We build wafer mask aligners, and each has a control rack with a backplane. We need a plug-in circuit card that steps the machine through its exposure cycle, one for each aligner plus spares. The electronics group supplies the logic circuit, its small parts and its track pattern; this request covers the card that carries them.

1. Quantity: 150 a year. Cost matters moderately; a failed card stops an aligner.
2. It slides into existing plastic 3U Eurocard guides (IEC 60297-3) for a card 100 mm wide, 160 mm deep and 1.6 mm thick. They cover the outer 2.5 mm of each long edge, so keep bodies and joints clear of it.
3. It mates with the existing 31-way female DIN 41617 socket: round 1 mm pins, 2.5 mm staggered pitch over 75 mm, two rows 3.8 mm apart, the first 1.6 mm above the component side. Pins reach 7.2 mm at most past the card edge.
4. Each contact can need 2.5 N to push home or draw out. The card must bear this at every exchange.
5. A card inserted upside down must not make contact.
6. Neighbouring cards leave 10 mm above the component side and 2 mm beyond the other side.
7. Supply is 5 V ±5%, with up to 2 W of heat and no fan. Air is 0 to 70 °C, indoors.
8. The circuit needs charge storage at five points: 4.7 µF at three points on the supply, 1 µF at the register and 15 µF for the reset.
9. It must comply with RoHS and withstand washing after soldering.

We have printed-circuit, assembly, machining, sheet-metal and cable shops, and buy from moulders, platers, turned-part firms, fastener stockists and electronics distributors.

## Design

**What the rack has already decided**

The guides fix the outline at 160 x 100 x 1.6 mm, and the backplane fixes the pin pattern. What remains is how to carry the plugging force, what the board is made of, how the storage capacitors fit the slot, and how to solder it all cleanly.

The force comes first. Thirty-one contacts at 2.5 N make 77.5 N, so I design for 80 N in either direction. I push on a handle that stands 26 mm out from one short edge of a thin sheet while the other meets the socket. Ignoring any help from the guides, and counting the handle as no stiffer than the sheet, the card is a column 186 mm long with a second moment of 100 x 1.6³ / 12 = 34 mm⁴. Glass-epoxy FR4, at about 20 GPa, buckles at π² x 20,000 x 34 / 186² = 194 N, over twice the load. Phenolic paper is cheaper, but at about 7 GPa it buckles near 68 N, which is below 80 N even before a hurried technician pushes the card in crooked. FR4 also suits the plated holes that a two-layer circuit needs. I choose FR4.

**Getting 80 N past the solder joints**

The socket wants both pin rows above the component side. A straight plug would need a second small board standing across the end, with another set of joints. An angled plug lies flat on the board and turns its tails down through it, so I buy one of those: brass pins, gold plated, in a PBT-GF30 insulator. Its mating face is flush with the board's edge and its pins stand out 7.2 mm. The last 1.2 mm of each pin tapers from 1 mm to 0.4 mm to find the socket spring.

Plugs of this standard differ in their tails. With all tails in one line at 2.5 mm pitch, solder lands of 2.4 mm would leave 0.1 mm between them, and the wave would bridge them. I pick a make with two tail rows, 6.5 and 9 mm in from the edge. Neighbouring tails are then 3.5 mm apart on the diagonal, and the lands clear each other by 1.1 mm.

I could let the 31 soldered tails hold the plug. They would carry only 2.6 N each, but the far row stands 5.4 mm above the board, and that lever would work the joints at every exchange. I would rather fix the insulator by its two ears, which lie on the board with their holes 85 mm apart.

Screws would do this, and they would come undone for repair. But an M2.5 nut is about 2 mm high and a cheese head about 1.8 mm, so either would hang lower than the 1.2 mm lead ends on the solder side, and a nut can work loose over a live backplane. A tubular rivet has a head only 0.3 mm thick. I take two brass rivets of 2.5 mm with a 0.3 mm wall.

Each rivet takes 40 N in shear over π x 2.2 x 0.3 = 2.07 mm², or 19 MPa. The pins' mean height is 3.4 mm above the board, so the plug also tries to tip. Drawn out, it pivots on the board's front edge, 4 mm from the rivets, which adds 80 x 3.4 / 4 / 2 = 34 N of tension in each, about 16 MPa. Brass carries both easily.

The plastic under the rolled end needs more care. The roll is 4.1 mm across and the ear's slot is 3.2 mm long, so at the slot's ends the roll's 0.3 mm edge would press on the plastic only 0.15 mm from the rim. A 5 mm steel washer spreads the clamp and keeps the curling edge off the plastic. It fits on the ear with 0.6 mm to spare beside the insulator's bar. Board, ear and washer add up to 1.6 + 4 + 0.5 = 6.1 mm of grip, and a 7.5 mm rivet leaves over a millimetre to roll.

The same 80 N passes through the technician's fingers, and drawing it by a bare 1.6 mm edge is hard on them. So the free edge gets a handle: a flat bow with an opening 40 mm wide and 18 mm deep for two fingers. I make it of unclad glass-epoxy, which cannot short the bare copper and bears the heat of the wave, over which the bow hangs unshielded. At 4 mm it is as thick as the plug's ears, so it takes the same rivets and washers.

Pulled in the middle, the 8 mm bar sees 80 x 50 / 4 = 1,000 Nmm, or about 25 MPa, and glass-epoxy bears over 300. Its two rivets carry the same 19 MPa in shear as the plug's. The pull lies 2 mm above the board, which adds 80 x 2 / 4 / 2 = 20 N of tension in each, less than at the plug. The two feet take 2 x 10 x 8 = 160 mm² from the logic parts and stand on either side of the register bead, at least 12 mm from it.

**Five capacitors in a 10 mm slot**

A common radial aluminium capacitor of these values is 5 mm across and 11 mm tall, which is too high. Its rubber seal also dislikes washing. Dipped tantalum beads are sealed and smaller: 4 mm across and 8.5 mm tall for the 4.7 and 15 µF parts, 3.5 by 4.5 mm for the 1 µF. The tall ones match the plug's own 8.5 mm, so nothing on the plug or the storage parts rises above that.

I take 16 V beads on the supply and at the register. The 15 µF reset bead is rated at 10 V, so 5.25 V uses 53% of its rating. That is just over the half usual for tantalum on a low-impedance supply, so the electronics group must confirm that a resistor limits its charging current, or it needs a 16 V bead.

The long edges carry the supply as bare copper, which the plastic guides allow. The three supply beads stand close to those edges, two along one and one along the other. The nearest body stops 4.1 mm from its edge, and the plug ends 4.7 mm from each. The small logic parts must keep the same 2.5 mm limit in the electronics group's layout.

**Making 150 a year**

Our circuit shop drills the board, plates the holes, etches two copper layers, tins them with lead-free solder and routs the outline. It also drills and routs the handle from 4 mm sheet and rounds the edges that the fingers meet. None of this needs tooling that 150 boards must pay back. I leave off solder mask and legend to save two steps. The price is that wide gaps alone must prevent bridges; between the two lands of a bead the gap is 0.7 mm.

Without a legend, nothing would show which way round a bead goes. So a plus 1.5 mm across is etched in the copper of the component side, 2.4 mm from each plus hole, where the seated bead does not hide it. The electronics group's track pattern must include these five marks.

The plug's 0.8 mm tails get 1.3 mm holes, because all 31 must enter together. The beads' 0.5 mm leads get 0.8 mm holes. The rivets get 2.8 mm. Holes for the logic parts come with the track pattern.

Everything else is bought: plug, rivets, washers, beads and SAC305 solder bar.

The plug and the handle go on first, then the four washers. The rivets come in from the solder side and are rolled over in a hand press while no loose part is on the board. Riveting before soldering also means that the clamp cannot strain finished joints. Then the beads and the other leaded parts go in, their leads are clinched, and one pass over the wave at 260 °C solders every lead.

**Checking against the request**

1. Quantity: met by processes without dedicated tooling. Cost: not costed.
2. Guides: met at 100 x 160 x 1.6 mm; the nearest body drawn here is 4.1 mm from a long edge and the nearest land 5.2 mm.
3. Socket: the pin pattern is met, with 31 pins over 75 mm and rows at 1.6 and 5.4 mm. The reach is to be tested: it is 7.2 mm with the insulator flush, which is the limit itself, and the play in the holes could let the plug sit 0.25 mm further out. It must be held flush while it is riveted.
4. Plugging force: to be tested. The rivets are strong enough, but each has 0.15 mm of play all round in its board hole and as much fore and aft in the ear. Until it bears on both, clamp friction carries the load, and if that slips the soldered tails take a share. The middle joints take one in any case: held only at its ears, the insulator's bar (PBT-GF30, about 9 GPa) would bow by some 5 x 80 x 85³ / (384 x 9,000 x 89) = 0.8 mm. Their load must be worked out before release, and the bar fixed to the board along its length if it is too much for them.
5. Upside down: met. The rows lie 2.4 and 6.2 mm from the board's mid-plane, so a turned card puts its nearest pins 4.8 mm from the nearest contacts.
6. Slot room: met by the plug, beads and handle, at 8.5 mm of the 10 above and 1.2 mm of the 2 below. The logic parts must keep to the same limits.
7. Supply and heat: 2 W at 5 V is 0.4 A, against 2 A for a contact. Spread over both faces, 2 W / 0.032 m² at about 10 W/m²K warms the board by some 6 K on average. Single chips run hotter; to be tested at 70 °C.
8. Storage: met, with 3 x 4.7, 1 and 15 µF.
9. RoHS: met by specification, with SAC305, lead-free tinning and parts ordered to suit. Washing: to be tested.

Some weak spots stay open. PBT melts near 225 °C, below the wave's temperature; the insulator is shielded by the board, but heat climbs the tails, so the first cards need a look; if it softens, the plug must be bought in a plastic that melts higher. A bead can still be fitted backwards, with only the etched plus to warn of it. Reversed across the supply, a bead can burst and burn, so the polarity on every card must be inspected before it is first powered. The bare edges would short in metal guides. There is no latch, so contact friction alone holds the card. The handle stands 26 mm out from the free edge, and the request does not say how much room the rack has there, so it must be tried in the closed rack before release. Replacing a plug means drilling out two rivets and unsoldering 31 tails.

design.py (build123d, millimetres) builds the pieces and their assembly, and ends with product, the parts list, where each made piece names the folder of its shop programs. Its other words: bodies: what moves as one, the first standing still; joins: how the copies of a body hold; order: each copy with the way it comes from, and how far; show: about six seconds of the product at work; stands: false if it is held, hung or bolted down; mounted: what a wall, door or bench holds; set: formed after fitting; part_of: the larger machine; in_place: wound, tied or threaded where it sits; yearly: how many are made in a year; spec: the ratings, loads, sizes and flows of such a product.

FILE: design.py
"""Step sequencer card of a wafer mask aligner: a Eurocard with a 31-way plug."""
from build123d import *


# Board: Eurocard 3U x 160, IEC 60297-3; its long edges carry bare supply copper and run in plastic guides
LENGTH, WIDTH, THICK = 160, 100, 1.6
RIVET_IN, RIVET_SPAN, RIVET_HOLE = 4, 85, 2.8
TAIL_HOLE, TAIL_LAND = 1.3, 2.4
LEAD_HOLE, LEAD_LAND = 0.8, 1.8
SOLDER_HEIGHT = 1
PLUS, PLUS_LINE, PLUS_OFF, COPPER = 1.5, 0.3, 2.4, 0.035  # the mark etched beside each bead's plus hole

# Plug: DIN 41617, male, 31 ways, angled; pairs are for the odd and the even row
# The pins are to the standard; length, ears and tail rows vary by make and are those of the plug fitted
WAYS, PITCH = 31, 2.5
ROW_HEIGHT = (1.6, 5.4)
TAIL_IN = (6.5, 9)
PLUG_FORCE = 80  # newtons to push it home or draw it, 2.5 a contact
PIN_D, PIN_OUT, TIP_D, TIP_LENGTH = 1, 7.2, 0.4, 1.2
TAIL_D, TAIL_OUT = 0.8, 1.2
TAIL_BEND = 0.8
PLUG_LENGTH, BAR_LENGTH, BAR_HEIGHT, BAR_DEPTH = 90.6, 78.8, 8.5, 5
EAR_HEIGHT = 4
EAR_DEPTH, EAR_SLANT, SLOT_LENGTH = 8.1, 1.5, 3.2

# Tubular rivet DIN 7340 on a small washer ISO 7092 M2.5
RIVET_D, RIVET_WALL, HEAD_D, CURL_R = 2.5, 0.3, 4, 0.55
WASHER_BORE, WASHER_D, WASHER_THICK = 2.7, 5, 0.5
GRIP = THICK + EAR_HEIGHT + WASHER_THICK

# Handle at the free edge, as thick as the plug's ears so that it takes the same rivets
HANDLE_SPAN, HANDLE_LIMB, HANDLE_BAR = 50, 10, 8
HANDLE_IN, HANDLE_OUT, HANDLE_CORNER, HANDLE_EDGE = 8, 26, 3, 1

# Tantalum beads: diameter and height, and their leads
BEAD, SMALL_BEAD = (4, 8.5), (3.5, 4.5)
LEAD_D, LEAD_PITCH, FOOT = 0.5, 2.5, (1.75, 0.6)

# Their plus leads, from the free end and from the long edge at plug pin 1, and their turn
BEADS = {"C1": (7.7, 42.8, 270), "C2": (115.2, 93.9, 180), "C3": (55.9, 6.4, 0), "C4": (132.1, 6.4, 0), "C24": (108.2, 8.9, 90)}
SEATS = {name: Pos(x - LENGTH / 2, WIDTH / 2 - y, THICK) * Rot(0, 0, turn) for name, (x, y, turn) in BEADS.items()}
LEADS = [seat * Pos(x, 0) for seat in SEATS.values() for x in (0, LEAD_PITCH)]

# Places, from the middle of the plug's front edge; pin 1 comes first
RIVETS = [(-RIVET_IN, side * RIVET_SPAN / 2) for side in (1, -1)]
HANDLE_RIVETS = [(RIVET_IN - LENGTH, side * HANDLE_SPAN / 2) for side in (1, -1)]
TAILS = [(-TAIL_IN[way % 2], ((WAYS - 1) / 2 - way) * PITCH) for way in range(WAYS)]

STANDING = (Align.CENTER, Align.CENTER, Align.MIN)


def make_board():
    """The bare board, solder side down, with the holes for plug, handle and beads and the beads' plus marks."""
    with BuildPart() as board:
        Box(LENGTH, WIDTH, THICK, align=STANDING)
        with Locations((LENGTH / 2, 0, THICK)):
            with Locations(*RIVETS, *HANDLE_RIVETS):
                Hole(RIVET_HOLE / 2)
            with Locations(*TAILS):
                Hole(TAIL_HOLE / 2)
        with Locations(*LEADS):
            Hole(LEAD_HOLE / 2)
        with Locations(*[seat * Pos(-PLUS_OFF, 0) for seat in SEATS.values()]):
            Box(PLUS, PLUS_LINE, COPPER, align=STANDING)
            Box(PLUS_LINE, PLUS, COPPER, align=STANDING)
    return board.part


def make_insulator():
    """A bar with two slotted ears; its mating face lies at x = 0."""
    inner, outer = BAR_LENGTH / 2, PLUG_LENGTH / 2
    with BuildPart() as insulator:
        Box(BAR_DEPTH, BAR_LENGTH, BAR_HEIGHT, align=(Align.MAX, Align.CENTER, Align.MIN))
        with BuildSketch():
            Polygon((0, inner), (0, outer), (-EAR_DEPTH, outer), (-EAR_DEPTH, inner + EAR_SLANT), (-BAR_DEPTH, inner), align=None)
            mirror(about=Plane.XZ)
            with Locations(*RIVETS):
                SlotOverall(SLOT_LENGTH, RIVET_HOLE, rotation=90, mode=Mode.SUBTRACT)
        extrude(amount=EAR_HEIGHT)
        with BuildSketch(Plane.YZ):
            with Locations(*[(y, ROW_HEIGHT[way % 2]) for way, (_, y) in enumerate(TAILS)]):
                Circle(PIN_D / 2)
        extrude(amount=-BAR_DEPTH, mode=Mode.SUBTRACT)
    return insulator.part


def make_handle():
    """A flat bow for two fingers at the board's free edge, drawn from the plug's front edge."""
    with BuildPart() as handle:
        with BuildSketch() as bow:
            with Locations((HANDLE_IN - LENGTH, 0)):
                Rectangle(HANDLE_IN + HANDLE_OUT, HANDLE_SPAN + HANDLE_LIMB, align=(Align.MAX, Align.CENTER))
                Rectangle(HANDLE_IN + HANDLE_OUT - HANDLE_BAR, HANDLE_SPAN - HANDLE_LIMB, align=(Align.MAX, Align.CENTER), mode=Mode.SUBTRACT)
            fillet(bow.vertices().sort_by(Axis.X)[:4], HANDLE_CORNER)
            with Locations(*HANDLE_RIVETS):
                Circle(RIVET_HOLE / 2, mode=Mode.SUBTRACT)
        extrude(amount=EAR_HEIGHT)
        fillet(handle.edges().filter_by(Axis.Y).sort_by(Axis.X)[:4], HANDLE_EDGE)
    return handle.part


def make_pin(row):
    """A pointed contact along x, whose thinner tail bends down through the board."""
    with BuildPart() as pin:
        with BuildSketch():
            Polygon((-BAR_DEPTH, 0), (PIN_OUT, 0), (PIN_OUT, TIP_D / 2), (PIN_OUT - TIP_LENGTH, PIN_D / 2), (-BAR_DEPTH, PIN_D / 2), align=None)
        revolve(axis=Axis.X)
        with BuildLine(Plane.XZ):
            FilletPolyline((-BAR_DEPTH, 0), (-TAIL_IN[row], 0), (-TAIL_IN[row], -ROW_HEIGHT[row] - THICK - TAIL_OUT), radius=TAIL_BEND)
        with BuildSketch(Plane.YZ.offset(-BAR_DEPTH)):
            Circle(TAIL_D / 2)
        sweep()
    return pin.part


def make_rivet():
    """As set: the flat head under z = 0, the far end rolled over."""
    bore = RIVET_D / 2 - RIVET_WALL
    with BuildPart() as rivet:
        with BuildSketch(Plane.XZ) as wall:
            Polygon((bore, -RIVET_WALL), (HEAD_D / 2, -RIVET_WALL), (HEAD_D / 2, 0), (RIVET_D / 2, 0), (RIVET_D / 2, GRIP), (bore, GRIP), align=None)
            fillet(wall.vertices().group_by(Axis.Y)[0].sort_by(Axis.X)[0], RIVET_WALL)
        revolve(axis=Axis.Z)
        with BuildSketch(Plane.XZ):
            with Locations((bore + CURL_R, GRIP)):
                Circle(CURL_R)
                Circle(CURL_R - RIVET_WALL, mode=Mode.SUBTRACT)
            split(bisect_by=Plane.XZ.offset(-GRIP), keep=Keep.BOTTOM)
        revolve(axis=Axis.Z)
    return rivet.part


def make_washer():
    with BuildPart() as washer:
        Cylinder(WASHER_D / 2, WASHER_THICK, align=STANDING)
        Hole(WASHER_BORE / 2)
    return washer.part


def make_bead(diameter, height):
    """A dipped drop on two cropped leads; the plus lead meets the board at the origin."""
    radius, foot = diameter / 2, height / 6
    middle = Plane((LEAD_PITCH / 2, 0, 0))
    with BuildPart() as bead:
        with BuildSketch(middle.offset(foot)):
            Ellipse(*FOOT)
        with BuildSketch(middle.offset(height - 1.4 * radius)):
            Circle(0.95 * radius)
        with BuildSketch(middle.offset(height - radius)):
            Circle(radius)
        loft()
        with Locations(middle.offset(height - radius)):
            Sphere(radius, arc_size1=0, align=STANDING)
        with Locations((0, 0, -THICK - TAIL_OUT), (LEAD_PITCH, 0, -THICK - TAIL_OUT)):
            Cylinder(LEAD_D / 2, TAIL_OUT + THICK + 2 * foot, align=STANDING)
    return bead.part


def make_joint(lead, hole, land):
    """Solder that fills a hole below z = 0 and forms a fillet on the land."""
    with BuildPart() as joint:
        with BuildSketch(Plane.XZ):
            Polygon((lead / 2, 0), (lead / 2, -THICK - SOLDER_HEIGHT), (land / 2, -THICK), (hole / 2, -THICK), (hole / 2, 0), align=None)
        revolve(axis=Axis.Z)
    return joint.part


if __name__ == "__main__":
    card = Pos(LENGTH / 2, 0, WIDTH / 2) * Rot(-90, 0, 0)
    plug = card * Pos(LENGTH / 2, 0, THICK)
    odd_pin, even_pin, rivet, washer = make_pin(0), make_pin(1), make_rivet(), make_washer()
    bead = make_bead(*BEAD)
    tail_joint, lead_joint = make_joint(TAIL_D, TAIL_HOLE, TAIL_LAND), make_joint(LEAD_D, LEAD_HOLE, LEAD_LAND)
    assembly = Compound(children=[
        card * make_board(),  # Board-1
        plug * make_insulator(),  # Insulator-1
        plug * make_handle(),  # Handle-1
        *[plug * Pos(0, y, ROW_HEIGHT[0]) * odd_pin for _, y in TAILS[0::2]],  # Odd pin
        *[plug * Pos(0, y, ROW_HEIGHT[1]) * even_pin for _, y in TAILS[1::2]],  # Even pin
        *[plug * Pos(x, y, EAR_HEIGHT) * washer for x, y in RIVETS + HANDLE_RIVETS],  # Washer
        *[plug * Pos(x, y, -THICK) * rivet for x, y in RIVETS + HANDLE_RIVETS],  # Rivet
        *[card * SEATS[name] * bead for name in ("C2", "C3", "C4")],  # Supply capacitor
        card * SEATS["C1"] * make_bead(*SMALL_BEAD),  # Register capacitor-1
        card * SEATS["C24"] * bead,  # Reset capacitor-1
        *[plug * Pos(x, y) * tail_joint for x, y in TAILS],  # Tail solder
        *[card * lead * lead_joint for lead in LEADS],  # Lead solder
    ])

PLUG = "DIN 41617 plug, male, 31 ways, angled, tail rows 2.5 apart, 2 A"
PINS = [f"{('Odd', 'Even')[way % 2]} pin-{way // 2 + 1}" for way in range(WAYS)]
CAPACITORS = ["Register capacitor-1", "Supply capacitor-1", "Supply capacitor-2", "Supply capacitor-3", "Reset capacitor-1"]
SOLDERED = {**{f"Tail solder-{n + 1}": pin for n, pin in enumerate(PINS)},
            **{f"Lead solder-{n + 1}": CAPACITORS[n // 2] for n in range(len(LEADS))}}

product = {
    "name": "Step sequencer card for a wafer mask aligner",
    "yearly": 150,
    "part_of": "wafer mask aligner",
    "stands": False,
    "mounted": ["Board-1"],
    "pieces": {
        "Board": {"folder": "board", "material": "FR4", "finish": "#ab977a plastic"},
        "Insulator": {"bought": PLUG, "material": "PBT-GF30", "finish": "#d8d2c2 plastic"},
        "Handle": {"folder": "handle", "material": "FR4", "finish": "#ab977a plastic"},
        "Odd pin": {"bought": PLUG, "material": "brass C260", "finish": "gold"},
        "Even pin": {"bought": PLUG, "material": "brass C260", "finish": "gold"},
        "Washer": {"bought": "small washer ISO 7092 M2.5, 2.7 x 5 x 0.5", "material": "steel DC01", "finish": "zinc steel"},
        "Rivet": {"bought": "tubular rivet DIN 7340 A 2.5 x 0.3 x 7.5", "material": "brass C260", "finish": "brass", "set": True},
        "Supply capacitor": {"bought": "tantalum bead capacitor 4.7 uF 16 V", "finish": "#1d4a8c plastic", "grams": 0.3},
        "Register capacitor": {"bought": "tantalum bead capacitor 1 uF 16 V", "finish": "#1d4a8c plastic", "grams": 0.1},
        "Reset capacitor": {"bought": "tantalum bead capacitor 15 uF 10 V", "finish": "#cf9433 plastic", "grams": 0.3},
        # Solder is bought as bar, Sn96.5Ag3Cu0.5 to ISO 9453, and the wave forms the joints at 260 C
        "Tail solder": {"bought": "lead-free solder SAC305 for a plug tail", "finish": "tin", "grams": 0.022},
        "Lead solder": {"bought": "lead-free solder SAC305 for a capacitor lead", "finish": "tin", "grams": 0.011},
    },
    "bodies": {"card": ["Board-1"]},
    "joins": [*[[joint, other, "solder"] for joint, lead in SOLDERED.items() for other in (lead, "Board-1")],
              # Each rolled end clamps washer, ear or handle, and board against the rivet's head
              *[[f"Rivet-{n}", f"Washer-{n}", "stake"] for n in (1, 2, 3, 4)]],
    "order": [
        {"put": ["Board-1"]},  # still without leaded parts, so that it lies flat under the riveting press
        {"put": ["Insulator-1", *PINS], "from": [0, 1, 0], "travel": 20},
        {"put": ["Handle-1"], "from": [0, 1, 0], "travel": 20},
        {"put": ["Washer-1", "Washer-2", "Washer-3", "Washer-4"], "from": [0, 1, 0], "travel": 15},
        {"put": ["Rivet-1", "Rivet-2", "Rivet-3", "Rivet-4"], "from": [0, -1, 0], "travel": 15},
        {"put": CAPACITORS, "from": [0, 1, 0], "travel": 15},  # and with them the board's other leaded parts, clinched
        {"put": list(SOLDERED), "in_place": "poured"},  # one pass over the wave solders all leads
    ],
    "show": [{"light": False, "seconds": 1}, {"light": True, "seconds": 2}, {"light": False, "seconds": 1}, {"light": True, "seconds": 2}],
    "spec": {
        "size": [HANDLE_OUT + LENGTH + PIN_OUT, None, WIDTH],
        "grams": 88,
        "volts": 5,
        "watts": 2,  # at 5.25 V with every chip at its limit; about 1 as a rule
        "range_c": [0, 70],
        "mates": [["Insulator-1", "DIN 41617 male 31"], ["Board-1", "Eurocard 3U guides"]],
        "loads": [{"on": part, "newtons": PLUG_FORCE, "way": [way, 0, 0]} for part in ("Insulator-1", "Handle-1") for way in (-1, 1)],
    },
}
